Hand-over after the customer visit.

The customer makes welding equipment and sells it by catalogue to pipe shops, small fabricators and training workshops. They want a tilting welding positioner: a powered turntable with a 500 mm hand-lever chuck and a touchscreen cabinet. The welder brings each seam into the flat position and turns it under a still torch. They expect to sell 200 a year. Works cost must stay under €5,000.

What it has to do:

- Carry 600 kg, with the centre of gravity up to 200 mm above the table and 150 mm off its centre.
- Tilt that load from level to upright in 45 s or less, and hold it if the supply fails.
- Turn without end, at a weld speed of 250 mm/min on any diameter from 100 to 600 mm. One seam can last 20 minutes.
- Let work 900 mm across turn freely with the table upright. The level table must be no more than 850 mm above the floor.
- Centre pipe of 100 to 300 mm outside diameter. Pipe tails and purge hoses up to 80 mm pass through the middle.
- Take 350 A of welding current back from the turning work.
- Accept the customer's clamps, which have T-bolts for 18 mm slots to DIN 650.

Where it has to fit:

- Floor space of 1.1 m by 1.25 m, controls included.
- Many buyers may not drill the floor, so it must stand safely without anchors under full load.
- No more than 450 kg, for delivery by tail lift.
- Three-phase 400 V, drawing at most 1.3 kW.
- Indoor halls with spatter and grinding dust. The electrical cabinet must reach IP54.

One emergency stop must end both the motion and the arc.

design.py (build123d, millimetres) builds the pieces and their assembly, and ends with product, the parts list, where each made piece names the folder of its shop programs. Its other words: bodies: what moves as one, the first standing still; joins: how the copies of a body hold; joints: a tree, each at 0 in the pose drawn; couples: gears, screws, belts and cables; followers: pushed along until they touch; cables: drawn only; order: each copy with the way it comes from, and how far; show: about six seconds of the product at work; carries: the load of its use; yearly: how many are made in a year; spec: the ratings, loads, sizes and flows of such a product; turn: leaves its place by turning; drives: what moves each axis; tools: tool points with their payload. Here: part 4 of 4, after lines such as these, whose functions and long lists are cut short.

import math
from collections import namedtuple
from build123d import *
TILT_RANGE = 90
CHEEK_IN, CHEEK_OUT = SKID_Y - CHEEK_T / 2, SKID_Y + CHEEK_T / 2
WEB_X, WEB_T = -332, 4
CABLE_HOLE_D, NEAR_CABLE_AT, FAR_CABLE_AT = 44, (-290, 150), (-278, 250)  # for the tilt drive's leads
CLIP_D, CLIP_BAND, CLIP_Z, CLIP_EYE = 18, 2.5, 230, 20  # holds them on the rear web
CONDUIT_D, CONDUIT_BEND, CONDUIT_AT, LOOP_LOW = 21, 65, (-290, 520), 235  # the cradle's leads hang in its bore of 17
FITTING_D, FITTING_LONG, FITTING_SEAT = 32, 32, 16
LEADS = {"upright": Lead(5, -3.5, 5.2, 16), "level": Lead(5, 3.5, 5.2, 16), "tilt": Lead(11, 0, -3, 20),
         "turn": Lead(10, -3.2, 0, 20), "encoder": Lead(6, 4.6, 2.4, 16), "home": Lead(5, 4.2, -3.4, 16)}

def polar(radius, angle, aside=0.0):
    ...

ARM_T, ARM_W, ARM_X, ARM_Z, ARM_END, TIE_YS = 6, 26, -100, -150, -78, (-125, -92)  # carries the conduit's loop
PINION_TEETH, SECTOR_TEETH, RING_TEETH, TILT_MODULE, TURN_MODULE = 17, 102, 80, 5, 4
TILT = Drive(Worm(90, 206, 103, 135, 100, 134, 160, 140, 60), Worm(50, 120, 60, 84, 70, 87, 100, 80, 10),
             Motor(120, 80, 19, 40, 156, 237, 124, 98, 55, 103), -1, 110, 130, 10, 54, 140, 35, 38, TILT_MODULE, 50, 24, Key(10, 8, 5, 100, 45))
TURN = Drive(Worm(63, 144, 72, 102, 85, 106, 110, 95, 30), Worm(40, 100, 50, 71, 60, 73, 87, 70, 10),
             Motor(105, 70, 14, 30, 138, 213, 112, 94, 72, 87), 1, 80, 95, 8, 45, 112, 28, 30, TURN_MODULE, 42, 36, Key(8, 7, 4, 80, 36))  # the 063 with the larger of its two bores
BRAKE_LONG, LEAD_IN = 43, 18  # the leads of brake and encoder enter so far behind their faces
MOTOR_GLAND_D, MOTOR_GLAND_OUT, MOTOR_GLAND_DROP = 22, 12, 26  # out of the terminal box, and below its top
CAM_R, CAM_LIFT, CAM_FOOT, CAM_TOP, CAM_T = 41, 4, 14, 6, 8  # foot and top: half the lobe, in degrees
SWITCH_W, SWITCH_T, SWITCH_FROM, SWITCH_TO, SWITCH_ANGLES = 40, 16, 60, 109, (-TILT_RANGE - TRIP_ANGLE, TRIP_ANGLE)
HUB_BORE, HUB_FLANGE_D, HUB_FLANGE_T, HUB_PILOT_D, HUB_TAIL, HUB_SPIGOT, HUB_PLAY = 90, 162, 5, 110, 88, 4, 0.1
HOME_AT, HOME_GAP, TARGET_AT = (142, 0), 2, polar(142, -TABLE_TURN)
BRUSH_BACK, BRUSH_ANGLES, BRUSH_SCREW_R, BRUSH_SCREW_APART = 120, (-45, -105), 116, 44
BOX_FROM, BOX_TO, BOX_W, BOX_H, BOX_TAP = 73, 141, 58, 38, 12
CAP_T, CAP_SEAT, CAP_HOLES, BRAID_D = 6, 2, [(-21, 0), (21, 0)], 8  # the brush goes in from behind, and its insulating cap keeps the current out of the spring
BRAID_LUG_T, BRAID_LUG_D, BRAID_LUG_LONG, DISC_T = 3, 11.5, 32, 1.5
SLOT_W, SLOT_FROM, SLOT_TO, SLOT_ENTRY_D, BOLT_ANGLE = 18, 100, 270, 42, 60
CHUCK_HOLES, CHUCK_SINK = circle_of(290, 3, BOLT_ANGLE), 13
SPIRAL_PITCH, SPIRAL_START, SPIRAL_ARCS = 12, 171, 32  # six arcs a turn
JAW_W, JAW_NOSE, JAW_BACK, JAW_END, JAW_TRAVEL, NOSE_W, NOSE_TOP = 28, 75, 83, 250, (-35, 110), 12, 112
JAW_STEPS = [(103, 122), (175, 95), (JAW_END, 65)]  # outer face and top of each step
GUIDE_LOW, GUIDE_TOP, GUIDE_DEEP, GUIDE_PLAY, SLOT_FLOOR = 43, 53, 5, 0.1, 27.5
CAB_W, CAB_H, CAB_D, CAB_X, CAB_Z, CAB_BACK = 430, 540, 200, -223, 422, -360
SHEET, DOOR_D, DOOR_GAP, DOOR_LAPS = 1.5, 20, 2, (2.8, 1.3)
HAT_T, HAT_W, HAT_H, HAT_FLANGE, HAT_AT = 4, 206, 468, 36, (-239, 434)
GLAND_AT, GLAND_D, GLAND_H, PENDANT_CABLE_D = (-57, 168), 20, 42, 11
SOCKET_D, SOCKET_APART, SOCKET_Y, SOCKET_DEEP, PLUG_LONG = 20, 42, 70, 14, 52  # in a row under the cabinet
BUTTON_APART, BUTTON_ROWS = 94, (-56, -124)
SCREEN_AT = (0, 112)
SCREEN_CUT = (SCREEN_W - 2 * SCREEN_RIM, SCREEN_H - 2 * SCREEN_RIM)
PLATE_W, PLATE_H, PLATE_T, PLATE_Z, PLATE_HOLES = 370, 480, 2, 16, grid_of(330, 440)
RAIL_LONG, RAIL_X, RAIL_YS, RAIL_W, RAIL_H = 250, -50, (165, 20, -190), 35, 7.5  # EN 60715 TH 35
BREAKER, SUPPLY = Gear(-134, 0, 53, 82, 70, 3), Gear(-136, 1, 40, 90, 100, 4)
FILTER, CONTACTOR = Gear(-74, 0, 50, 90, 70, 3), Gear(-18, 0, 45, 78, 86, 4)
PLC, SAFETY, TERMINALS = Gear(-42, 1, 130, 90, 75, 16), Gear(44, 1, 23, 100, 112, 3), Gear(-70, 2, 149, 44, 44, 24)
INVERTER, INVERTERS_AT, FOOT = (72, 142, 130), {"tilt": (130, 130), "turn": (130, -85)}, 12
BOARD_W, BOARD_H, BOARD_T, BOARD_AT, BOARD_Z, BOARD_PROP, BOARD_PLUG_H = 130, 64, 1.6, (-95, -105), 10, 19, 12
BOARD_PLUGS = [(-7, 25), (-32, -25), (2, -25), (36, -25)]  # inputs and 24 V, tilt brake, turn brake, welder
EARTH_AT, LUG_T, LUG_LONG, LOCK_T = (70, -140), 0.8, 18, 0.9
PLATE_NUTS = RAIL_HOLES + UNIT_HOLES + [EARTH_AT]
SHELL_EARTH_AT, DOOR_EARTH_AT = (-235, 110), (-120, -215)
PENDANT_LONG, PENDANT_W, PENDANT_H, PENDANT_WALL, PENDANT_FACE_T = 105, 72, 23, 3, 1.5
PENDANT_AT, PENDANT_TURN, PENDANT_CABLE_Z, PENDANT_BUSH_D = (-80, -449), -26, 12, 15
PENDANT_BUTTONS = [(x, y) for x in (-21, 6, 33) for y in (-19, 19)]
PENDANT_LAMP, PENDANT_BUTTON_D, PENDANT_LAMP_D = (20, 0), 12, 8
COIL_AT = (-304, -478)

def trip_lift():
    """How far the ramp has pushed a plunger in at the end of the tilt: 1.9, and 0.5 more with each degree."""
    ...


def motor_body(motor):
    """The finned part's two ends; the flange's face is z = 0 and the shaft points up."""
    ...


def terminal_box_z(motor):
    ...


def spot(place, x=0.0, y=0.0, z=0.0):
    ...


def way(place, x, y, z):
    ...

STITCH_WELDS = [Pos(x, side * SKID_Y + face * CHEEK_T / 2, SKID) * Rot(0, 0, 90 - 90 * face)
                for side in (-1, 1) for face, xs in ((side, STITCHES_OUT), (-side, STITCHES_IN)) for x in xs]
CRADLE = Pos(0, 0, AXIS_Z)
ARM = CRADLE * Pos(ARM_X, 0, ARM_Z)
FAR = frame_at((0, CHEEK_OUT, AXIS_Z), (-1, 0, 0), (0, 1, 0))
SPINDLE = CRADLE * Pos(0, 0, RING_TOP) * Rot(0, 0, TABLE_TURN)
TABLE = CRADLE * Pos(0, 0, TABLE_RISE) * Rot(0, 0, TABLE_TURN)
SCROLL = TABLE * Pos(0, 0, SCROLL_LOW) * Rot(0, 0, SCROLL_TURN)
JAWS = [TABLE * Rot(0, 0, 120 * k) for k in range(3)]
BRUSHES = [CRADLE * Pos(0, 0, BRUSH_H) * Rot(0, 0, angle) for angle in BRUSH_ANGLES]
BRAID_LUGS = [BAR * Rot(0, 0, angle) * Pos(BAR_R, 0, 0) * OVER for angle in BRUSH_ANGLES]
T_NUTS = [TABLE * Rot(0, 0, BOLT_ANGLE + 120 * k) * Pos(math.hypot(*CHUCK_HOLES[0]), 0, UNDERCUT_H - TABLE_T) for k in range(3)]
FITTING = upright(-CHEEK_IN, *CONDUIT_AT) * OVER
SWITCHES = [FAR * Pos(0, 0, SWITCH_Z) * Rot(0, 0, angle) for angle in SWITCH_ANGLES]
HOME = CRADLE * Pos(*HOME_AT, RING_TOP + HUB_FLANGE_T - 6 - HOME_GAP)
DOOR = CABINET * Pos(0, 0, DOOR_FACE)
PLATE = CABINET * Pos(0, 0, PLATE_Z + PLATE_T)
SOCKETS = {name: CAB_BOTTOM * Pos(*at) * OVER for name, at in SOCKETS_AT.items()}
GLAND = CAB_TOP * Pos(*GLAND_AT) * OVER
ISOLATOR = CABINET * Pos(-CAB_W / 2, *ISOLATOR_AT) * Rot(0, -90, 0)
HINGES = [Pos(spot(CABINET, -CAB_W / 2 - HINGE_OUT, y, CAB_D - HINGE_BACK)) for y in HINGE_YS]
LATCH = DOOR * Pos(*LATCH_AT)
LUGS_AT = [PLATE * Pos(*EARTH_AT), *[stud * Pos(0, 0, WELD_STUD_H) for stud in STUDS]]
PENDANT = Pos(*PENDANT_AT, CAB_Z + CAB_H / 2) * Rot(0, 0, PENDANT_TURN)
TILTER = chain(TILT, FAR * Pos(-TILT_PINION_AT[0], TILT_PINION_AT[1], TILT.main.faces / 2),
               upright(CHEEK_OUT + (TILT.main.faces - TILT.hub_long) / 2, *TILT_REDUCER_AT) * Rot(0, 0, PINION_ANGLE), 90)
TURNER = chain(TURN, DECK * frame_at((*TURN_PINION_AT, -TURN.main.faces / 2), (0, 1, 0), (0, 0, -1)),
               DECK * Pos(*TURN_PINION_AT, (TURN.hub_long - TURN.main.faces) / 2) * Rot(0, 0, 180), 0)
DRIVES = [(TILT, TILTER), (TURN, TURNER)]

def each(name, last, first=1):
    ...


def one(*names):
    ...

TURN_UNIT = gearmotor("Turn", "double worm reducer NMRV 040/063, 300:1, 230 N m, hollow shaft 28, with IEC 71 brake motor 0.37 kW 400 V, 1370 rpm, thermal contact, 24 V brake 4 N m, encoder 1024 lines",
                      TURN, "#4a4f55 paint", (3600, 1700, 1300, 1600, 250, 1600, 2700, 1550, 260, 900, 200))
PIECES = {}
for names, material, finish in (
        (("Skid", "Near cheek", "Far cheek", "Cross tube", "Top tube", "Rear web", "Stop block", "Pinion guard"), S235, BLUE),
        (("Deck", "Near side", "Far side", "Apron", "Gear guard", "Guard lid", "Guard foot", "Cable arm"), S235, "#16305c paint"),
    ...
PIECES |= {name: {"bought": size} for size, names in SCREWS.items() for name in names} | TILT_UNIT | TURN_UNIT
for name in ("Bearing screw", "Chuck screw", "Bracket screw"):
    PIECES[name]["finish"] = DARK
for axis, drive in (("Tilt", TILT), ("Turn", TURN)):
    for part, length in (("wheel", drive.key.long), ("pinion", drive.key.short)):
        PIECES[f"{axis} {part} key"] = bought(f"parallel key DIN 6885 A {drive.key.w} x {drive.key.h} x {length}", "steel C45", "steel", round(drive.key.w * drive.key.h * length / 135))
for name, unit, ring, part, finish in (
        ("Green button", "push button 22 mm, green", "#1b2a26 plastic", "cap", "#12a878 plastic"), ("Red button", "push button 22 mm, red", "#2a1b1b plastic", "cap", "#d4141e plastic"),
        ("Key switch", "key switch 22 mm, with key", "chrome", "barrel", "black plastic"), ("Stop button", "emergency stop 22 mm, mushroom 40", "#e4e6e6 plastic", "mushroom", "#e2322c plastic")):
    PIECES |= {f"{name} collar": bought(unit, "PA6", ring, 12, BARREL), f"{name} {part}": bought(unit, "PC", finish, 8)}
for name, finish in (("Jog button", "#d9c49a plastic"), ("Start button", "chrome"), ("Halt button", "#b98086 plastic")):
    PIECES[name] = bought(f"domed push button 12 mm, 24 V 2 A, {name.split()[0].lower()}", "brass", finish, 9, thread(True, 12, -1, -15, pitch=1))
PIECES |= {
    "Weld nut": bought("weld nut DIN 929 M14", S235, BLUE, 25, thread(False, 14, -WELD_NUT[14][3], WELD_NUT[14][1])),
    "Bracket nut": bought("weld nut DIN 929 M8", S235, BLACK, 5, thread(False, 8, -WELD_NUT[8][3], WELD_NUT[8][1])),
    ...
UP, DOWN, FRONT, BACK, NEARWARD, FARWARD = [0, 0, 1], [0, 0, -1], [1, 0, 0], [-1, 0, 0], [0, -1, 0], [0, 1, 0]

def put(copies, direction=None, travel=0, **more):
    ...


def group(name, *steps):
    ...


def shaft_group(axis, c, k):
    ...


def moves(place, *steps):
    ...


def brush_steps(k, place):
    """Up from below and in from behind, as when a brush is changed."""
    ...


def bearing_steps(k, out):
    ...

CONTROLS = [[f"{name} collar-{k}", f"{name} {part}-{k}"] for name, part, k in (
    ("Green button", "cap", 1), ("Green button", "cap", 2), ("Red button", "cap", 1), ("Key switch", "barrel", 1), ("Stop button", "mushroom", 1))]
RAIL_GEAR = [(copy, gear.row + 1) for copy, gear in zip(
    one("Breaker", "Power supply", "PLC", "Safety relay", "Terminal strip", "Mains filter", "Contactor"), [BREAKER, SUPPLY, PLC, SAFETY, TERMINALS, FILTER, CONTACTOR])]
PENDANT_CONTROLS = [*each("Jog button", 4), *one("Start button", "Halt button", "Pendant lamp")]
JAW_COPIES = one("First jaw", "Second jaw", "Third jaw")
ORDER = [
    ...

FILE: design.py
    group("cradle", put("Deck-1"), put("Near side-1", NEARWARD, 30), put("Far side-1", FARWARD, 30), put("Apron-1", DOWN, 130),
          put("Cable arm-1", DOWN, 50),
          put("Sector-1", FARWARD, 30), put(each("Dowel", 2), FARWARD, 50), put(each("Sector screw", 6), FARWARD, 50),
          put(one("Roller outer ring", "Roller inner ring"), UP, 60), put(each("Roller ring screw", 12), UP, 50),
          put("Home switch-1", DOWN, 80), put("Home switch nut-1", DOWN, 40),
          put("Hub-1", UP, 150), put("Ground ring-1", DOWN, 100), put(each("Ground ring screw", 4), DOWN, 40),
          put(one(*TURN_UNIT), DOWN, 280), put(each("Turn reducer screw", 6), UP, 60),
          shaft_group("Turn", TURNER, 2), put("@turn shaft", UP, 180), put("End washer-3", DOWN, 40), put("End screw-3", DOWN, 40),
          put("Turn pinion-1", UP, 50), put("End washer-4", UP, 20), put("End screw-4", UP, 40),
          group("ring gear", put("Ring gear-1"), put("Home target screw-1", DOWN, 20)), put("@ring gear", UP, 70), put(each("Ring gear screw", 12), UP, 80),
          group("gear guard", put("Gear guard-1"), put("Guard lid-1", UP, 20), put(each("Guard foot", 3), DOWN, 20)), put("@gear guard", UP, 100), put(each("Gear guard screw", 3), UP, 90),
          put("@brush gear", DOWN, 140), put(each("Brush pad washer", 3), DOWN, 20), put(each("Brush pad screw", 3), DOWN, 50),
          *brush_steps(1, BRUSHES[0]), *brush_steps(2, BRUSHES[1]), put(each("Cable tie", 2), in_place="tied")),
    put("@cradle", UP, 400), *bearing_steps(1, NEARWARD), *bearing_steps(2, FARWARD),
    put("Tilt pinion-1", NEARWARD, 55), put("End washer-2", NEARWARD, 20), put("End screw-2", NEARWARD, 40), put("Pinion guard-1", NEARWARD, 65), put(each("Pinion guard screw", 2), NEARWARD, 80),
    put("Limit cam-1", FARWARD, 30), put("Cam lock washer-1", FARWARD, 20), put("Cam screw-1", FARWARD, 40),
    put("Switch bracket-1", FARWARD, 80), put(each("Switch bracket washer", 2), FARWARD, 80), put(each("Switch bracket screw", 2), FARWARD, 80),
    *[put([f"Limit switch-{k}", f"Limit plunger-{k}"], FARWARD, 40) for k in (1, 2)], put(each("Limit switch washer", 4), FARWARD, 20), put(each("Limit switch screw", 4), FARWARD, 40),
    put("Table-1", UP, 40), put(each("Table screw", 6), UP, 60),
    *[put(f"T-nut-{k + 1}", path=moves(place, (SLOT_FROM - math.hypot(*CHUCK_HOLES[0]), 0, 0), (0, 0, 30))) for k, place in enumerate(T_NUTS)],
    group("scroll", put("Scroll-1"), put("Lever-1", DOWN, 20), put(each("Lever screw", 2), DOWN, 30)),
    group("chuck", put("Chuck body-1"), put("Chuck sign-1", UP, 20), put(each("Chuck sign screw", 2), UP, 20),
          put(each("Chuck dowel", 2), DOWN, 30), *[put(copy, way(place, 1, 0, 0), 190) for copy, place in zip(JAW_COPIES, JAWS)], put(each("Jaw stop", 3), DOWN, 30),
          put("@scroll", DOWN, 40), group("retainer", put("Retainer-1"), put(each("Felt ring", 3), UP, 20)), put("@retainer", DOWN, 30), put(each("Retainer screw", 3), DOWN, 30)),
    put("@chuck", UP, 40), put(each("Chuck screw", 3), UP, 90),
    group("bracket", put("Cabinet bracket-1"), put(each("Bracket nut", 4), FARWARD, 20)),
    put("@bracket", NEARWARD, 100), put(each("Bracket washer", 4), NEARWARD, 100), put(each("Bracket screw", 4), NEARWARD, 100),
    group("cabinet", put("Cabinet shell-1"), put(each("Backplate standoff", 4), FARWARD, 30), put("Earth stud-1", FRONT, 30), put("Cabinet top-1", UP, 40), put("Cabinet bottom-1", DOWN, 40),
          put(each("Hinge pin half", 2), BACK, 20), put(each("Corner sealant", 4), in_place="poured"),
          *[put(copy, FRONT, 20) for copy in ("Earth lug-2", "Earth lock washer-2", "Earth nut-1")],
          group("entry plate", put("Entry plate-1"), put(each("Entry plate nut", 6), DOWN, 10), put("Entry gasket-1", UP, 10)), put("@entry plate", path=[[0, 0, -40], [0, -250, 0]]), put(each("Entry plate screw", 6), UP, 20),
          put("Gland-1", UP, 30), put("Panel nut-1", DOWN, 30), put([*each("Socket", 2), "Mains inlet-1", *each("Motor socket", 2), *each("Sensor socket", 4)], DOWN, 30),
          put([*each("Panel nut", 6, 2), *each("Sensor socket nut", 4)], UP, 30)),
    put("@cabinet", NEARWARD, 40), put(each("Cabinet washer", 4), NEARWARD, 240), put(each("Cabinet screw", 4), NEARWARD, 240),
    group("backplate", put("Backplate-1"), put(each("Backplate nut", len(PLATE_NUTS)), FARWARD, 10), put(each("Board standoff", 6), FARWARD, 20),
          put(each("Rail", 3), NEARWARD, 20), put(each("Rail screw", 6), NEARWARD, 30), *[put(copy, NEARWARD, 20) for copy in one("Earth lug", "Earth lock washer", "Earth screw")],
          put("Relay board-1", NEARWARD, 20), put(each("Board screw", 6), NEARWARD, 20),
          put(each("Inverter", 2), NEARWARD, 30), put(each("Gear screw", 4), NEARWARD, 150), put([copy for copy, _ in RAIL_GEAR], NEARWARD, 150)),
    put("@backplate", NEARWARD, 240), put(each("Backplate screw", 4), NEARWARD, 240), put("Isolator handle-1", BACK, 30), put("Isolator-1", FRONT, 30),
    group("door", put("Door-1"), put(each("Hinge socket half", 2), BACK, 20),
          *[put(copy, FARWARD, 30) for copy in ("Earth stud-2", "Earth lug-3", "Earth lock washer-3", "Earth nut-2", "Door gasket-1")],
          put(one("Screen case", "Screen glass"), NEARWARD, 50), put(one("Latch body", "Latch handle"), NEARWARD, 40), put(each("Door screw", 6), FARWARD, 50),
          put("Latch tongue-1", FARWARD, 20), put("Tongue washer-1", FARWARD, 20), put("Tongue screw-1", FARWARD, 20),
          put(each("Legend plate", 4), NEARWARD, 20),
          *[put(pair, NEARWARD, 30) for pair in CONTROLS], put(each("Contact block", 5), FARWARD, 50)),
    put("@door", path=[[0, 0, 17], [-16, 0, 0], [0, -80, 0]]),  # the tongue goes behind the lip, and the door drops onto its pins
    group("pendant face", put("Pendant face-1"), put(each("Pendant standoff", 3), UP, 30), put(PENDANT_CONTROLS, UP, 30), put([*each("Button nut", 6), "Lamp nut-1"], DOWN, 30)),
    group("pendant", put("Pendant case-1"), put("Pendant bush-1", way(PENDANT, -1, 0, 0), 20), put("@pendant face", UP, 30), put(each("Pendant screw", 3), DOWN, 20)),
    put("@pendant", UP, 40), put([*each("Motor plug", 2), *each("Sensor plug", 4)], DOWN, 30),
]

BODIES = {
    "frame": ["Skid-1"],
    "cradle": [*one("Deck", "Near side", "Far side", "Apron", "Gear guard", "Guard lid", "Cable arm", "Sector", "Roller outer ring", "Home switch", "Home switch nut", "Limit cam", "Cam lock washer", "Cam screw", "Brush pad", "Ground bar", "Ground bolt",
                    "Turn reducer case", "Turn first case", "Turn motor stator", "Turn motor winding", "Turn motor cowl", "Turn brake", "Turn encoder"), "Ball outer ring-2",
               *[copy for name, count in (("Trunnion", 2), ("Trunnion screw", 12), ("Bearing inner ring", 2), ("Grub screw", 4), ("Dowel", 2), ("Sector screw", 6), ("Roller ring screw", 12),
                                          ("Turn reducer screw", 6), ("Brush pad screw", 3), ("Brush holder", 2), ("Brush", 2), ("Brush spring", 2),
                                          ("Brush holder screw", 4), ("Brush holder nut", 4), ("Ground nut", 2), ("Brush pad washer", 7), ("Cable tie", 2), ("Shim", 2), ("Guard foot", 3), ("Gear guard screw", 3),
                                          ("Brush cap", 2), ("Brush cap washer", 4), ("Brush cap screw", 4), ("Conical washer", 6), ("Braid lug", 2), ("Braid screw", 2)) for copy in each(name, count)]],
    "table": [*one("Table", "Hub", "Ring gear", "Roller inner ring", "Home target screw", "Ground ring", "Chuck body", "Retainer"), *each("Felt ring", 3), *each("Ring gear screw", 12),
              *each("Table screw", 6), *each("Ground ring screw", 4), *each("Retainer screw", 3), *each("Chuck screw", 3), *each("T-nut", 3), *each("Chuck dowel", 2),
              *each("Jaw stop", 3), "Chuck sign-1", *each("Chuck sign screw", 2)],
    "scroll": [*one("Scroll", "Lever"), *each("Lever screw", 2)],
    **{f"jaw {k + 1}": [copy] for k, copy in enumerate(JAW_COPIES)},
    "door": [*one("Door", "Door gasket", "Screen case", "Screen glass", "Latch body"), *each("Hinge socket half", 2), *each("Door screw", 6), *each("Legend plate", 4),
             "Earth stud-2", "Earth lug-3", "Earth lock washer-3", "Earth nut-2", *each("Contact block", 5), *[copy for pair in CONTROLS for copy in pair]],
    "latch": one("Latch handle", "Latch tongue", "Tongue washer", "Tongue screw"),
    "level plunger": ["Limit plunger-1"], "upright plunger": ["Limit plunger-2"],
}
JOINTS = [
    {"name": "tilt", "type": "hinge", "on": "frame", "moves": "cradle", "at": spot(CRADLE), "axis": FARWARD, "range": [0, TILT_RANGE]},
    {"name": "turn", "type": "hinge", "on": "cradle", "moves": "table", "at": spot(SPINDLE), "axis": UP},
    {"name": "scroll", "type": "hinge", "on": "table", "moves": "scroll", "at": spot(SCROLL), "axis": DOWN, "range": [360 * travel / SPIRAL_PITCH for travel in JAW_TRAVEL],
     "holds_by": one("Scroll", "Felt ring")},  # under load the spiral, which rises by 0.6 degrees, locks itself
    *[{"name": f"jaw {k + 1}", "type": "slide", "on": "table", "moves": f"jaw {k + 1}", "at": spot(place, JAW_STEPS[1][0], 0, GUIDE_TOP), "axis": way(place, 1, 0, 0),
       "range": list(JAW_TRAVEL)} for k, place in enumerate(JAWS)],  # the stop pins are met just past each end, with two teeth still in the spiral
    {"name": "door", "type": "hinge", "on": "frame", "moves": "door", "at": spot(HINGES[0]), "axis": DOWN, "range": [0, 210], "after": {"latch": 90}, "lifts_off": True, "holds_by": "hand"},
    {"name": "latch", "type": "hinge", "on": "door", "moves": "latch", "at": spot(LATCH), "axis": FARWARD, "range": [0, 90], "holds_by": one("Latch handle", "Latch body")},  # its handle swings out before it turns
    *[{"name": name, "type": "slide", "on": "frame", "moves": name, "at": spot(place, SWITCH_FROM, 0, SWITCH_T / 2), "axis": way(place, 1, 0, 0), "range": travel}
      for name, place, travel in zip(("level plunger", "upright plunger"), SWITCHES, ([-trip_lift(), CAM_LIFT - trip_lift()], [0, CAM_LIFT]))],
]
COUPLES = [{"follows": f"jaw {k + 1}", "drive": "scroll", "ratio": SPIRAL_PITCH / 360, "between": [copy, "Scroll-1"]} for k, copy in enumerate(JAW_COPIES)]
for k, (axis, carrier, wheel, teeth) in enumerate((("Tilt", "frame", "Sector-1", SECTOR_TEETH), ("Turn", "cradle", "Ring gear-1", RING_TEETH))):
    (drive, c), name = DRIVES[k], axis.lower()
    BODIES |= {f"{name} pinion": [*one(*[f"{axis} {part}" for part in ("pinion", "shaft", "worm wheel", "wheel key", "pinion key")]), f"{axis} pinion key-2", f"Ball inner ring-{k + 1}",
                                  *each("End washer", 2 * k + 2, 2 * k + 1), *each("End screw", 2 * k + 2, 2 * k + 1)],
               f"{name} worm": one(f"{axis} middle shaft"), f"{name} rotor": one(f"{axis} motor rotor", f"{axis} input worm")}
    JOINTS += [{"name": f"{name} {part}", "type": "hinge", "on": carrier, "moves": f"{name} {part}", "at": spot(place), "axis": direction}
               for part, place, direction in (("pinion", c.shaft, JOINTS[k]["axis"]), ("worm", c.middle, way(c.middle, 1, 0, 0)), ("rotor", c.worm, way(c.worm, 1, 0, 0)))]
    COUPLES += [{"follows": f"{name} pinion", "drive": name, "ratio": -teeth / PINION_TEETH, "between": [f"{axis} pinion-1", wheel]},
                {"follows": f"{name} worm", "drive": f"{name} pinion", "ratio": drive.main.ratio, "between": one(f"{axis} middle shaft", f"{axis} worm wheel"), "unit": True},
                {"follows": f"{name} rotor", "drive": f"{name} worm", "ratio": drive.first.ratio, "between": one(f"{axis} input worm", f"{axis} middle shaft"), "unit": True}]

WELDS = [("Near cheek-1", "Skid-1"), ("Far cheek-1", "Skid-2"), ("Stop block-1", "Near cheek-1"), ("Rear web-1", "Cross tube-2"), ("Rear web-1", "Top tube-1"),
         *[(cross, cheek) for cross in (*each("Cross tube", 2), "Top tube-1", "Rear web-1") for cheek in one("Near cheek", "Far cheek")],
         *[(copy, "Near cheek-1" if 2 * k < count else "Far cheek-1") for name, count in (("Stitch weld", len(STITCH_WELDS)), ("Tube weld", 2)) for k, copy in enumerate(each(name, count))],
         *[(f"Weld nut-{k}", "Near cheek-1" if k <= 4 else "Far cheek-1") for k in range(1, 9)],
         *[(copy, "Cabinet bracket-1") for copy in each("Bracket nut", 4)],
         *[(plate, side) for plate in one("Deck", "Apron") for side in one("Near side", "Far side")], ("Apron-1", "Deck-1"), ("Cable arm-1", "Near side-1"),
         *[(copy, "Gear guard-1") for copy in ("Guard lid-1", *each("Guard foot", 3))],  # MAG fillets
         ("Cabinet top-1", "Cabinet shell-1"), ("Cabinet bottom-1", "Cabinet shell-1"),  # TIG, continuous and watertight
         ("Earth stud-1", "Cabinet shell-1"), ("Earth stud-2", "Door-1"),  # stud-welded, and masked for coating
         *[(f"Hinge pin half-{k}", "Cabinet shell-1") for k in (1, 2)], *[(f"Hinge socket half-{k}", "Door-1") for k in (1, 2)]]
JOINS = [
    *[[a, b, "weld"] for a, b in WELDS],
    *[[copy, plate, "press"] for name, count, plate in (("Dowel", 2, "Far side-1"), ("Backplate standoff", 4, "Cabinet shell-1"), ("Board standoff", 6, "Backplate-1"), ("Chuck dowel", 2, "Chuck body-1"), ("Jaw stop", 3, "Chuck body-1"),
                                                       ("Backplate nut", len(PLATE_NUTS), "Backplate-1"), ("Entry plate nut", 6, "Entry plate-1"),
                                                       ("Pendant standoff", 3, "Pendant face-1"), ("Pendant bush", 1, "Pendant case-1")) for copy in each(name, count)],
    *[[f"Bearing dowel-{k}", "Near cheek-1" if k <= 2 else "Far cheek-1", "press"] for k in range(1, 5)],
    ["Ball inner ring-1", "Tilt shaft-1", "press"], ["Ball inner ring-2", "Turn shaft-1", "press"],
    # Threadlocker. The screws of the cradle, the table and the chuck have it too, and are not listed
    *[[f"End screw-{k + 1}", ("Tilt shaft-1", "Turn shaft-1")[k // 2], "glue"] for k in range(4)],
    *[[copy, f"Rail-{row}", "snap"] for copy, row in RAIL_GEAR],
    ["Cheek grommet-1", "Near cheek-1", "snap"], ["Cheek grommet-2", "Far cheek-1", "snap"],
    *[[copy, "Cable arm-1", "tie"] for copy in each("Cable tie", 2)], *[[copy, "Cabinet shell-1", "glue"] for copy in each("Corner sealant", 4)],
    ["Door gasket-1", "Door-1", "glue"], ["Screen glass-1", "Screen case-1", "glue"], ["Pendant case-1", "Cabinet top-1", "rests"],
]

# Supply rails, all:
#   400 V 3~, 3 A: mains inlet > isolator > breaker C6 > filter > contactor > two inverters (2.3 A each) > tilt motor (1.6 A) and turn motor (1.1 A).
#   Earth: inlet > the backplate's screw > rail > earth terminals > a stud on the shell and one on the door; frame and cradle have theirs in the motors' cables.
#   Each motor has one screened, plugged cable: 4 x 1 mm2, a pair for its thermal contact, which trips its inverter, and a pair for its brake.
#   24 V, 5 A: power supply > PLC, screen, safety relay and relay board. The board's relays work the tilt brake (1 A), the turn brake (0.8 A) and the welder's trigger.
#   Each brake's relay follows its inverter's brake output: it opens only while that motor carries current, and closes on any trip.
#   Each limit switch breaks one of the tilt inverter's two run inputs with its NC contact, and tells the PLC with its NO contact.
#   PLC inputs: safety relay's state, inverters' faults, encoder (counter), home switch, limit switches, door buttons, key switch, pendant, foot switch.
#   PLC outputs: the inverters' speed and direction, and the trigger's relay.
#   Stop button > safety relay, which drops the contactor and the relay board's 24 V: both drives and the arc are cut, both brakes close, and the PLC ends its cycle.
#   The relay comes back only by the reset button (the green one over the stop), in series with the contactor's mirror contact; motion and arc then need a new start.
#   Weld return, 400 A: table > ring gear > hub > ground ring > two brushes > their braids and lugs > ground bar > bolt, which takes the welder's own lead.
POWER, SIGNAL, LOW_VOLTS, EARTH = "black rubber", "#85878a plastic", "#2456c4 plastic", "#9dbb2c plastic"
PHASES = [(-1, "#6b4226 plastic"), (0, "black plastic"), (1, "grey plastic")]
WORLD = Location()


def via(body, place, *points):
    return [(body, (place * Pos(*p)).position) for p in points]


def cable(d, finish, corners, bend=0, sheathed=()):
    """Straight runs from corner to corner, with a bend at each; at sheathed corners it is the conduit's."""
    ways = [(b - a).normalized() for (_, a), (_, b) in zip(corners, corners[1:])]
    through = [(*corners[0], ways[0])]
    for (_, before), (body, p), (_, after), u, v in zip(corners, corners[1:], corners[2:], ways, ways[1:]):
        radius = CONDUIT_BEND if (body, p) in sheathed else bend or 4 * d
        lead = min(radius * math.tan(math.radians(u.get_angle(v)) / 2) + 0.5, 0.49 * (p - before).length * (2 if before == corners[0][1] else 1),
                   0.49 * (after - p).length * (2 if after == corners[-1][1] else 1))
        through += [(body, p - u * lead, u), (body, p + v * lead, v)]
    through.append((*corners[-1], ways[-1]))
    return {"d": d, "finish": finish, "through": [[body, [round(v, 2) for v in p], [round(v, 3) for v in u]] for body, p, u in through]}


def lead(gear, aside, side, lane, z):
    """From the terminals on a unit's upper (1) or lower (-1) face to a wiring lane."""
    return [(gear.x + aside, RAIL_YS[gear.row] + side * gear.h / 2, z), (gear.x + aside, lane, z)]


def jumper(d, finish, start, end, *between):
    return cable(d, finish, via("frame", PLATE, *start, *between, *end[::-1]))


def inverter_lead(name, aside, side, lane, z):
    x, y = INVERTERS_AT[name]
    return [(x + aside, y + side * INVERTER[1] / 2, z), (x + aside, lane, z)]


def socket_lead(name, aside=0, rise=16):
    return via("frame", SOCKETS[name], (aside, 0, -SOCKET_DEEP), (aside, 0, -SOCKET_DEEP - rise))


def plugged(name, x):
    """From its plug, under the cabinet to the gap behind it."""
    return via("frame", SOCKETS[name], (0, 0, PLUG_LONG), (0, 0, PLUG_LONG + 48)) + via("frame", WORLD, (x, RISER_Y, spot(SOCKETS[name], z=PLUG_LONG + 48)[2]))


def terminal(gear, pole, side, rise):
    """Out of the front of a unit's upper (1) or lower (-1) row of terminals."""
    x, y, top = gear.x + gear.w * ((pole + 0.5) / gear.poles - 0.5), RAIL_YS[gear.row] + side * 0.375 * gear.h, RAIL_H + 0.7 * gear.d
    return (x, y, top), (x, y, top + rise)


def across(name, out):
    """Through the near cheek, the clip on the rear web and the far cheek."""
    _, dx, dz, _ = LEADS[name]
    (x0, z0), (x1, z1), clip = NEAR_CABLE_AT, FAR_CABLE_AT, WEB_X + WEB_T + CLIP_D / 2 + CLIP_BAND
    stations = [(x0, RISER_Y, z0), (x0, -220, z0), (clip, -50, CLIP_Z), (clip, 50, CLIP_Z), (x1, 200, z1), (x1, CHEEK_OUT + out, z1)]
    return plugged(name, x0 + dx) + via("frame", WORLD, *[(x + dx, y, z + dz) for x, y, z in stations])


def slack(dx=0, dz=0, end=ARM_END - 4):
    """The loop that hangs from the near cheek to the cradle's arm, where both ends lie along the tilt axis; it is 780 long, and its ends are never more than 290 apart."""
    (x, z), (cheek, arm) = CONDUIT_AT, LOOP_YS
    return (via("frame", WORLD, (x + dx, cheek - dz, z + dz), (x + dx, cheek - dz, LOOP_LOW - dx), (ARM_X - dx, arm + dz, LOOP_LOW - dx))
            + via("cradle", ARM, (-dx, arm + dz, dz - CONDUIT_D / 2), (-dx, end, dz - CONDUIT_D / 2)))


def to_cradle(name, finish, onward, bend):
    """Up inside the bracket, through the conduit, and onward."""
    (d, dx, dz, _), (x, z) = LEADS[name], CONDUIT_AT
    loop = slack(dx, dz, ARM_END + 20)
    return cable(d, finish, plugged(name, HAT_AT[0] + 4 * dx + 3 * dz) + via("frame", WORLD, (x + dx, RISER_Y, z + dz)) + loop + onward, bend, loop[:-1])


def to_door(y, z, drop):
    """A free loop beside the hinges, long enough for the door swung right back."""
    return via("frame", PLATE, (-178, y, z), (-178, y - drop, z)) + via("door", DOOR, (-160, y - drop, -SHEET - 24), (-160, y, -SHEET - 24))


def brake_lead(body, drive, c):
    """From the motor's terminal box to its brake."""
    motor = drive.motor
    y, z = motor.box_top - 24, motor_body(motor)[1] - LEAD_IN
    return cable(5, LOW_VOLTS, via(body, c.motor, (0, y, terminal_box_z(motor) - motor.box / 2 - 10), (0, y, z), (0, motor.brake / 2, z)), 15)


def braid(place, lug):
    """Through the spring and the cap, and round to its lug; the loop feeds 20 of wear."""
    low, far = spot(lug, z=BRAID_LUG_D / 2)[2] - spot(place)[2], BOX_TO + 54
    return cable(BRAID_D, "copper", via("cradle", place, (BRUSH_BACK, 0, 0), (far, 0, 0), (far, 0, low - 15), (far - 32, 0, low)) + via("cradle", lug, (BRAID_LUG_LONG, 0, BRAID_LUG_D / 2)), 24)


def motor_gland(body, drive, c, out):
    motor = drive.motor
    facing = Vector(0, 0, 1) if drive is TURN else Vector(-way(c.motor, 1, 0, 0)[1], 0, 0)
    middle = Vector(0, motor.box_top - MOTOR_GLAND_DROP, terminal_box_z(motor))
    return via(body, c.motor, *[middle + facing * (motor.box / 2 + MOTOR_GLAND_OUT + k) for k in (out, 0)])


def switch_lead(k, out):
    return via("frame", SWITCHES[k], (SWITCH_TO + out, 0, SWITCH_T / 2), (SWITCH_TO, 0, SWITCH_T / 2))


def lug_lead(body, k, out):
    return via(body, LUGS_AT[k], (-LUG_LONG - out, 0, 2.3), (-LUG_LONG, 0, 2.3))


def pendant_cable():
    """From the PLC up through the gland, five turns on the cabinet, and into the pendant."""
    top, (x, y) = CAB_Z + CAB_H / 2, COIL_AT
    gx, gy, gz = spot(GLAND)
    inside = PLATE.inverse() * GLAND
    rising = cable(PENDANT_CABLE_D, COIL_GREY, via("frame", PLATE, (GLAND_AT[0], RAIL_YS[1] + PLC.h / 2, 40), (GLAND_AT[0], LANES[1], inside.position.Z))
                   + via("frame", WORLD, (gx, gy, gz + GLAND_H + 1)))
    through = rising["through"] + [["frame", [gx - 16, gy + 36, top + 80], [-0.4, 0.9, 0]], ["frame", [x - 50, y + 85, top + 42], [0, 0.75, -0.66]]]
    for k in range(6 * len(COIL_TURNS) - 6):
        a, b = COIL_TURNS[k // 6], COIL_TURNS[k // 6 + 1]
        dx, dy, radius, z = [u + (v - u) * (k % 6) / 6 for u, v in zip(a, b)]
        angle = 60 - 60 * k
        px, py = polar(radius, angle)
        through.append(["frame", [round(x + dx + px, 1), round(y + dy + py, 1), round(top + z, 1)], [*[round(v, 3) for v in polar(1, angle - 90)], 0]])
    through += [["frame", [x + 85, y + 90, top + 38], [0.95, -0.15, -0.25]],
                *[["frame", spot(PENDANT, out - PENDANT_LONG / 2, 0, PENDANT_CABLE_Z), way(PENDANT, 1, 0, 0)] for out in (-10, PENDANT_LONG / 2 + CORES_X)]]
    return {**rising, "through": through}


COIL_GREY, WHITE, CORES_X = "#8d8b90 plastic", "white plastic", -38
COIL_TURNS = [(-4, -2, 120, 9), (-6, -4, 127, 9), (-2, 0, 108, 12), (2, 0, 116, 24), (14, -8, 98, 30), (26, -8, 84, 52)]  # middle, radius, height
LANES, RISER = (228, 97, -52, -235), 76  # wiring lanes between the rails, and the upright one beside them
RISER_Y, LOOP_YS = -335, (-170, -196)  # behind the cabinet; the legs of the conduit's loop
BYPASS_Y = -HUB_BORE / 2 - 20  # the sensors' leads pass beside the table's bore, through which pipe and spatter come
BOARD_TERMINALS = [(BOARD_AT[0] + x, BOARD_AT[1] + y, BOARD_Z - PLATE_T + BOARD_T + BOARD_PLUG_H) for x, y in BOARD_PLUGS]
BOARD_INPUTS = [(BOARD_TERMINALS[0][0] + aside, *BOARD_TERMINALS[0][1:]) for aside in (-8, 0, 5, 10)]  # 24 V, tilt brake, turn brake, trigger
DOOR_BACK, DOOR_LOOP = -SHEET - 35, 130
ENCODER_Z = motor_body(TURN.motor)[1] - BRAKE_LONG - LEAD_IN
CABLES = [
    pendant_cable(),
    *[cable(1.5, finish, via("frame", PENDANT, (CORES_X, 0, PENDANT_CABLE_Z), (x + aside - 5, math.copysign(5, y), PENDANT_CABLE_Z + aside), (x + aside, y - math.copysign(5, y), PENDANT_CABLE_Z + aside)))
      for x, y in PENDANT_BUTTONS for finish, aside in ((LOW_VOLTS, -2), (WHITE, 2))],  # two cores to each button
    *[cable(1.5, finish, via("frame", PENDANT, (CORES_X, 0, PENDANT_CABLE_Z), (PENDANT_LAMP[0] - 3.4, aside, PENDANT_CABLE_Z))) for finish, aside in ((LOW_VOLTS, -2), (WHITE, 2))],
    cable(CONDUIT_D, POWER, via("frame", FITTING, (0, 0, FITTING_LONG - FITTING_SEAT)) + slack(), CONDUIT_BEND),  # corrugated PA12 conduit
    to_cradle("turn", POWER, motor_gland("cradle", TURN, TURNER, 70), 45),  # turn motor
    to_cradle("encoder", SIGNAL, via("cradle", CRADLE, (-75, BYPASS_Y, -110), (160, BYPASS_Y, -120))
          + via("cradle", TURNER.motor, *[(-TURN.motor.body / 2 - out, 0, ENCODER_Z) for out in (40, -40)]), 35),  # encoder
    to_cradle("home", SIGNAL, via("cradle", CRADLE, (-65, BYPASS_Y, -210), (HOME_AT[0], BYPASS_Y, -165)) + via("cradle", HOME, (0, 0, -100), (0, 0, -60)), 35),  # home switch
    cable(LEADS["tilt"].d, POWER, across("tilt", 62) + via("frame", WORLD, (-370, CHEEK_OUT + 22, 243), (-455, CHEEK_OUT + 18, 250), (-513, CHEEK_OUT - 20, 290))
          + motor_gland("frame", TILT, TILTER, 75), 38),  # tilt motor
    brake_lead("frame", TILT, TILTER), brake_lead("cradle", TURN, TURNER),
    cable(LEADS["level"].d, SIGNAL, across("level", 60) + via("frame", FAR, (118, -340, 60), (118, -150, 60)) + switch_lead(0, 44)),  # limit, level
    cable(LEADS["upright"].d, SIGNAL, across("upright", 60) + via("frame", FAR, (133, -325, 60)) + switch_lead(1, 28)),  # limit, upright
    *[braid(place, lug) for place, lug in zip(BRUSHES, BRAID_LUGS)],
    *[cable(3.5, finish, via("frame", SOCKETS["mains"], (0, 5 * k, -SOCKET_DEEP), (0, 5 * k, -45)) + via("frame", PLATE, (-178 + 5 * k, -190, 102 + 5 * k))
            + via("frame", ISOLATOR, (0, -65, 12 * k - 40), (0, -25, 12 * k - 40))) for k, finish in PHASES],  # mains
    *[cable(3.5, finish, via("frame", ISOLATOR, (0, 25, 12 * k - 40), (0, 70, 12 * k - 40))
            + via("frame", PLATE, (-172 - 12 * k, 60, 102), (-190 - 5 * k, LANES[0] + 10, 40 + 5 * k), *lead(BREAKER, 16 * k, 1, LANES[0] + 10, 40 + 5 * k)[::-1])) for k, finish in PHASES],
    jumper(5, POWER, lead(BREAKER, 10, -1, LANES[1] + 4, 45), lead(FILTER, 0, -1, LANES[1] + 4, 45)),
    jumper(5, POWER, lead(FILTER, 0, 1, LANES[0], 40), lead(CONTACTOR, 0, 1, LANES[0], 40)),
    jumper(5, POWER, lead(CONTACTOR, 12, -1, LANES[1] + 7, 44), inverter_lead("tilt", 0, 1, LANES[0], 44), (RISER - 10, LANES[1] + 7, 44), (RISER - 10, LANES[0], 44)),
    jumper(5, POWER, lead(CONTACTOR, 2, -1, LANES[1], 54), inverter_lead("turn", 0, 1, 14, 54), (RISER, LANES[1], 54), (RISER, 14, 54)),
    cable(6, POWER, via("frame", PLATE, *inverter_lead("tilt", 0, -1, 30, 112), (RISER, 30, 112), (RISER, -180, 112)) + socket_lead("tilt", 3, 30)[::-1]),
    cable(6, POWER, via("frame", PLATE, *inverter_lead("turn", 0, -1, -200, 90)) + socket_lead("turn", 3, 24)[::-1]),
    jumper(4, POWER, lead(BREAKER, -12, -1, LANES[1], 30), [(SUPPLY.x + 12, RAIL_YS[1] + SUPPLY.h / 2, 60)], (SUPPLY.x + 12, LANES[1] - 12, 60)),
    jumper(4, LOW_VOLTS, lead(SUPPLY, 8, -1, LANES[2], 30), lead(PLC, -50, -1, LANES[2], 30)),
    jumper(4, LOW_VOLTS, lead(SUPPLY, -4, -1, LANES[2], 42), lead(SAFETY, 0, -1, LANES[2], 42)),
    jumper(4, LOW_VOLTS, lead(SAFETY, -5, 1, LANES[1] - 8, 64), lead(CONTACTOR, -12, -1, LANES[1] - 8, 64)),  # coil and mirror contact
    jumper(3, LOW_VOLTS, lead(SAFETY, 5, 1, LANES[1] - 12, 30), lead(PLC, 40, 1, LANES[1] - 12, 30)),  # the stop's state
    jumper(4, SIGNAL, lead(PLC, 55, 1, LANES[1] - 14, 16), inverter_lead("tilt", -20, -1, 42, 42), (RISER - 10, LANES[1] - 14, 16), (RISER - 10, 42, 42)),
    jumper(4, SIGNAL, lead(PLC, 55, -1, LANES[2] - 10, 52), inverter_lead("turn", -20, -1, -176, 70), (RISER - 10, LANES[2] - 10, 70), (RISER - 10, -176, 70)),
    jumper(6, SIGNAL, lead(PLC, 45, -1, LANES[2] - 20, 18), lead(TERMINALS, 66, -1, LANES[3], 12), (30, LANES[2] - 20, 18), (30, LANES[3], 12)),
    jumper(4, SIGNAL, lead(TERMINALS, 68, 1, -150, 26), inverter_lead("tilt", 20, -1, 24, 42), (RISER + 8, -150, 26), (RISER + 8, 24, 42)),  # limits
    jumper(3, LOW_VOLTS, lead(SAFETY, 7, -1, LANES[2] - 6, 66), [BOARD_INPUTS[0], (*BOARD_INPUTS[0][:2], 66)]),
    jumper(3, LOW_VOLTS, inverter_lead("tilt", -28, -1, 40, 84), [BOARD_INPUTS[1], (*BOARD_INPUTS[1][:2], 60)], (RISER - 10, 40, 84), (RISER - 10, -72, 84)),  # brake outputs
    jumper(3, LOW_VOLTS, inverter_lead("turn", -28, -1, -170, 50), [BOARD_INPUTS[2], (*BOARD_INPUTS[2][:2], 50)], (RISER - 10, -170, 50)),
    jumper(3, LOW_VOLTS, lead(PLC, -45, -1, LANES[2], 48), [BOARD_INPUTS[3], (*BOARD_INPUTS[3][:2], 42)]),
    *[jumper(3, LOW_VOLTS, [p, (*p[:2], 34)], lead(TERMINALS, p[0] - TERMINALS.x, 1, -150, 34)[:1]) for p in BOARD_TERMINALS[1:]],
    *[cable(3, LOW_VOLTS, socket_lead(name, -4) + via("frame", PLATE, *terminal(TERMINALS, pole, -1, 28)[::-1])) for name, pole in (("tilt", 11), ("turn", 13))],  # brakes
    *[cable(4, SIGNAL, socket_lead(name) + via("frame", PLATE, *terminal(TERMINALS, pole, -1, 30)[::-1])) for name, pole in (("upright", 4), ("level", 8), ("encoder", 15), ("home", 17))],
    *[cable(2.5, finish, socket_lead(name, 4 * k) + via("frame", PLATE, *terminal(TERMINALS, pole - k, -1, 36)[::-1]))
      for name, pole in (("foot switch", 22), ("welder", 19)) for finish, k in ((LOW_VOLTS, -1), (WHITE, 1))],
    cable(3, EARTH, socket_lead("mains", 6, 13) + via("frame", PLATE, (-140, LANES[3], 84), (EARTH_AT[0] - 50, LANES[3] + 10, 84), (EARTH_AT[0] - 52, EARTH_AT[1] - 14, 60)) + lug_lead("frame", 0, 27)),
    cable(3, EARTH, via("frame", PLATE, *lead(TERMINALS, -71, -1, LANES[3], 24), (-CAB_W / 2 + 8, LANES[3], 24)) + lug_lead("frame", 1, 15)),  # shell
    cable(3, EARTH, via("frame", PLATE, *lead(TERMINALS, -65, -1, LANES[3], 34), (-188, -225, 70)) + to_door(DOOR_EARTH_AT[1], 140, -DOOR_LOOP)[:3] + lug_lead("door", 2, 22)),  # door
    cable(6, SIGNAL, via("frame", PLATE, *lead(PLC, -58, 1, LANES[1] - 4, 46), (-178, LANES[1] + 60, 90)) + to_door(130, 134, DOOR_LOOP)
          + via("door", DOOR, (-125, 130, -22), (-125, -10, -22), (-60, -10, -22), (-60, SCREEN_AT[1] - SCREEN_CUT[1] / 2 + 1, -22))),  # screen
    cable(6, SIGNAL, via("frame", PLATE, *lead(PLC, -30, -1, LANES[2] + 2, 56), (-110, -40, 135)) + to_door(BUTTON_ROWS[0], 138, DOOR_LOOP)
          + via("door", DOOR, (-BUTTON_APART - 15, BUTTON_ROWS[0], DOOR_BACK))),  # buttons
    *[cable(4, LOW_VOLTS, via("door", DOOR, (x + 15, BUTTON_ROWS[0], DOOR_BACK), (x + BUTTON_APART - 15, BUTTON_ROWS[0], DOOR_BACK))) for x in (-BUTTON_APART, 0)],
    cable(4, LOW_VOLTS, via("door", DOOR, (-BUTTON_APART, BUTTON_ROWS[0] - 22, DOOR_BACK), (-BUTTON_APART, BUTTON_ROWS[1] + 22, DOOR_BACK))),  # key switch
    cable(5, SIGNAL, via("frame", PLATE, *lead(SAFETY, -6, -1, LANES[2] - 6, 80), (-60, -60, 125), (-130, -70, 146)) + to_door(-90, 146, DOOR_LOOP)
          + via("door", DOOR, (-130, -90, DOOR_BACK), (-130, -175, DOOR_BACK), (BUTTON_APART, -175, DOOR_BACK), (BUTTON_APART, BUTTON_ROWS[1] - 22, DOOR_BACK))),  # stop button

    cable(4, SIGNAL, via("frame", PLATE, *lead(SAFETY, 4, -1, LANES[2] + 4, 80), (-60, -44, 128), (-130, -20, 152)) + to_door(-20, 152, DOOR_LOOP)
          + via("door", DOOR, (BUTTON_APART, -14, DOOR_BACK), (BUTTON_APART, BUTTON_ROWS[0] + 22, DOOR_BACK))),  # reset button
]

product = {
    "name": "Tilting welding positioner, 600 kg",
    "yearly": 200,
    "pieces": PIECES,
    "bodies": BODIES,
    "joins": JOINS,
    "joints": JOINTS,
    "couples": COUPLES,
    "followers": [{"joint": f"{name} plunger", "between": [f"Limit plunger-{k + 1}", "Limit cam-1"], "toward": -1} for k, name in enumerate(("level", "upright"))],
    "drives": [{"joint": "tilt", "by": one("Tilt motor stator", "Tilt motor rotor"), "rated": 2400, "peak": 3400, "speed": 2.3, "brake": True},
               {"joint": "turn", "by": one("Turn motor stator", "Turn motor rotor"), "rated": 1000, "peak": 1400, "speed": 6, "brake": True}],
    # 600 kg is the table's rating, for work bolted in its T-slots. The lever chuck presses with 0.9 kN a jaw: it centres any work, and alone holds light pipe and flanges (50 kg upright).
    "tools": [{"on": "Table-1", "at": spot(TABLE, z=200), "payload_kg": 600}],
    "carries": [{"on": ["Chuck body-1"], "newtons": 5900}],
    "cables": CABLES,
    "order": ORDER,
    "show": [{"move": {"scroll": 720}, "seconds": 1.2}, {"move": {"tilt": 45}, "seconds": 1.2}, {"move": {"tilt": 90, "turn": 120}, "seconds": 1.5},
             {"move": {"turn": 360}, "seconds": 2, "steady": True}, {"move": {"tilt": 0, "scroll": 0}, "seconds": 1.5}],
    "spec": {"grams": 355000, "volts": 400, "watts": 1300, "ip": 54},
}
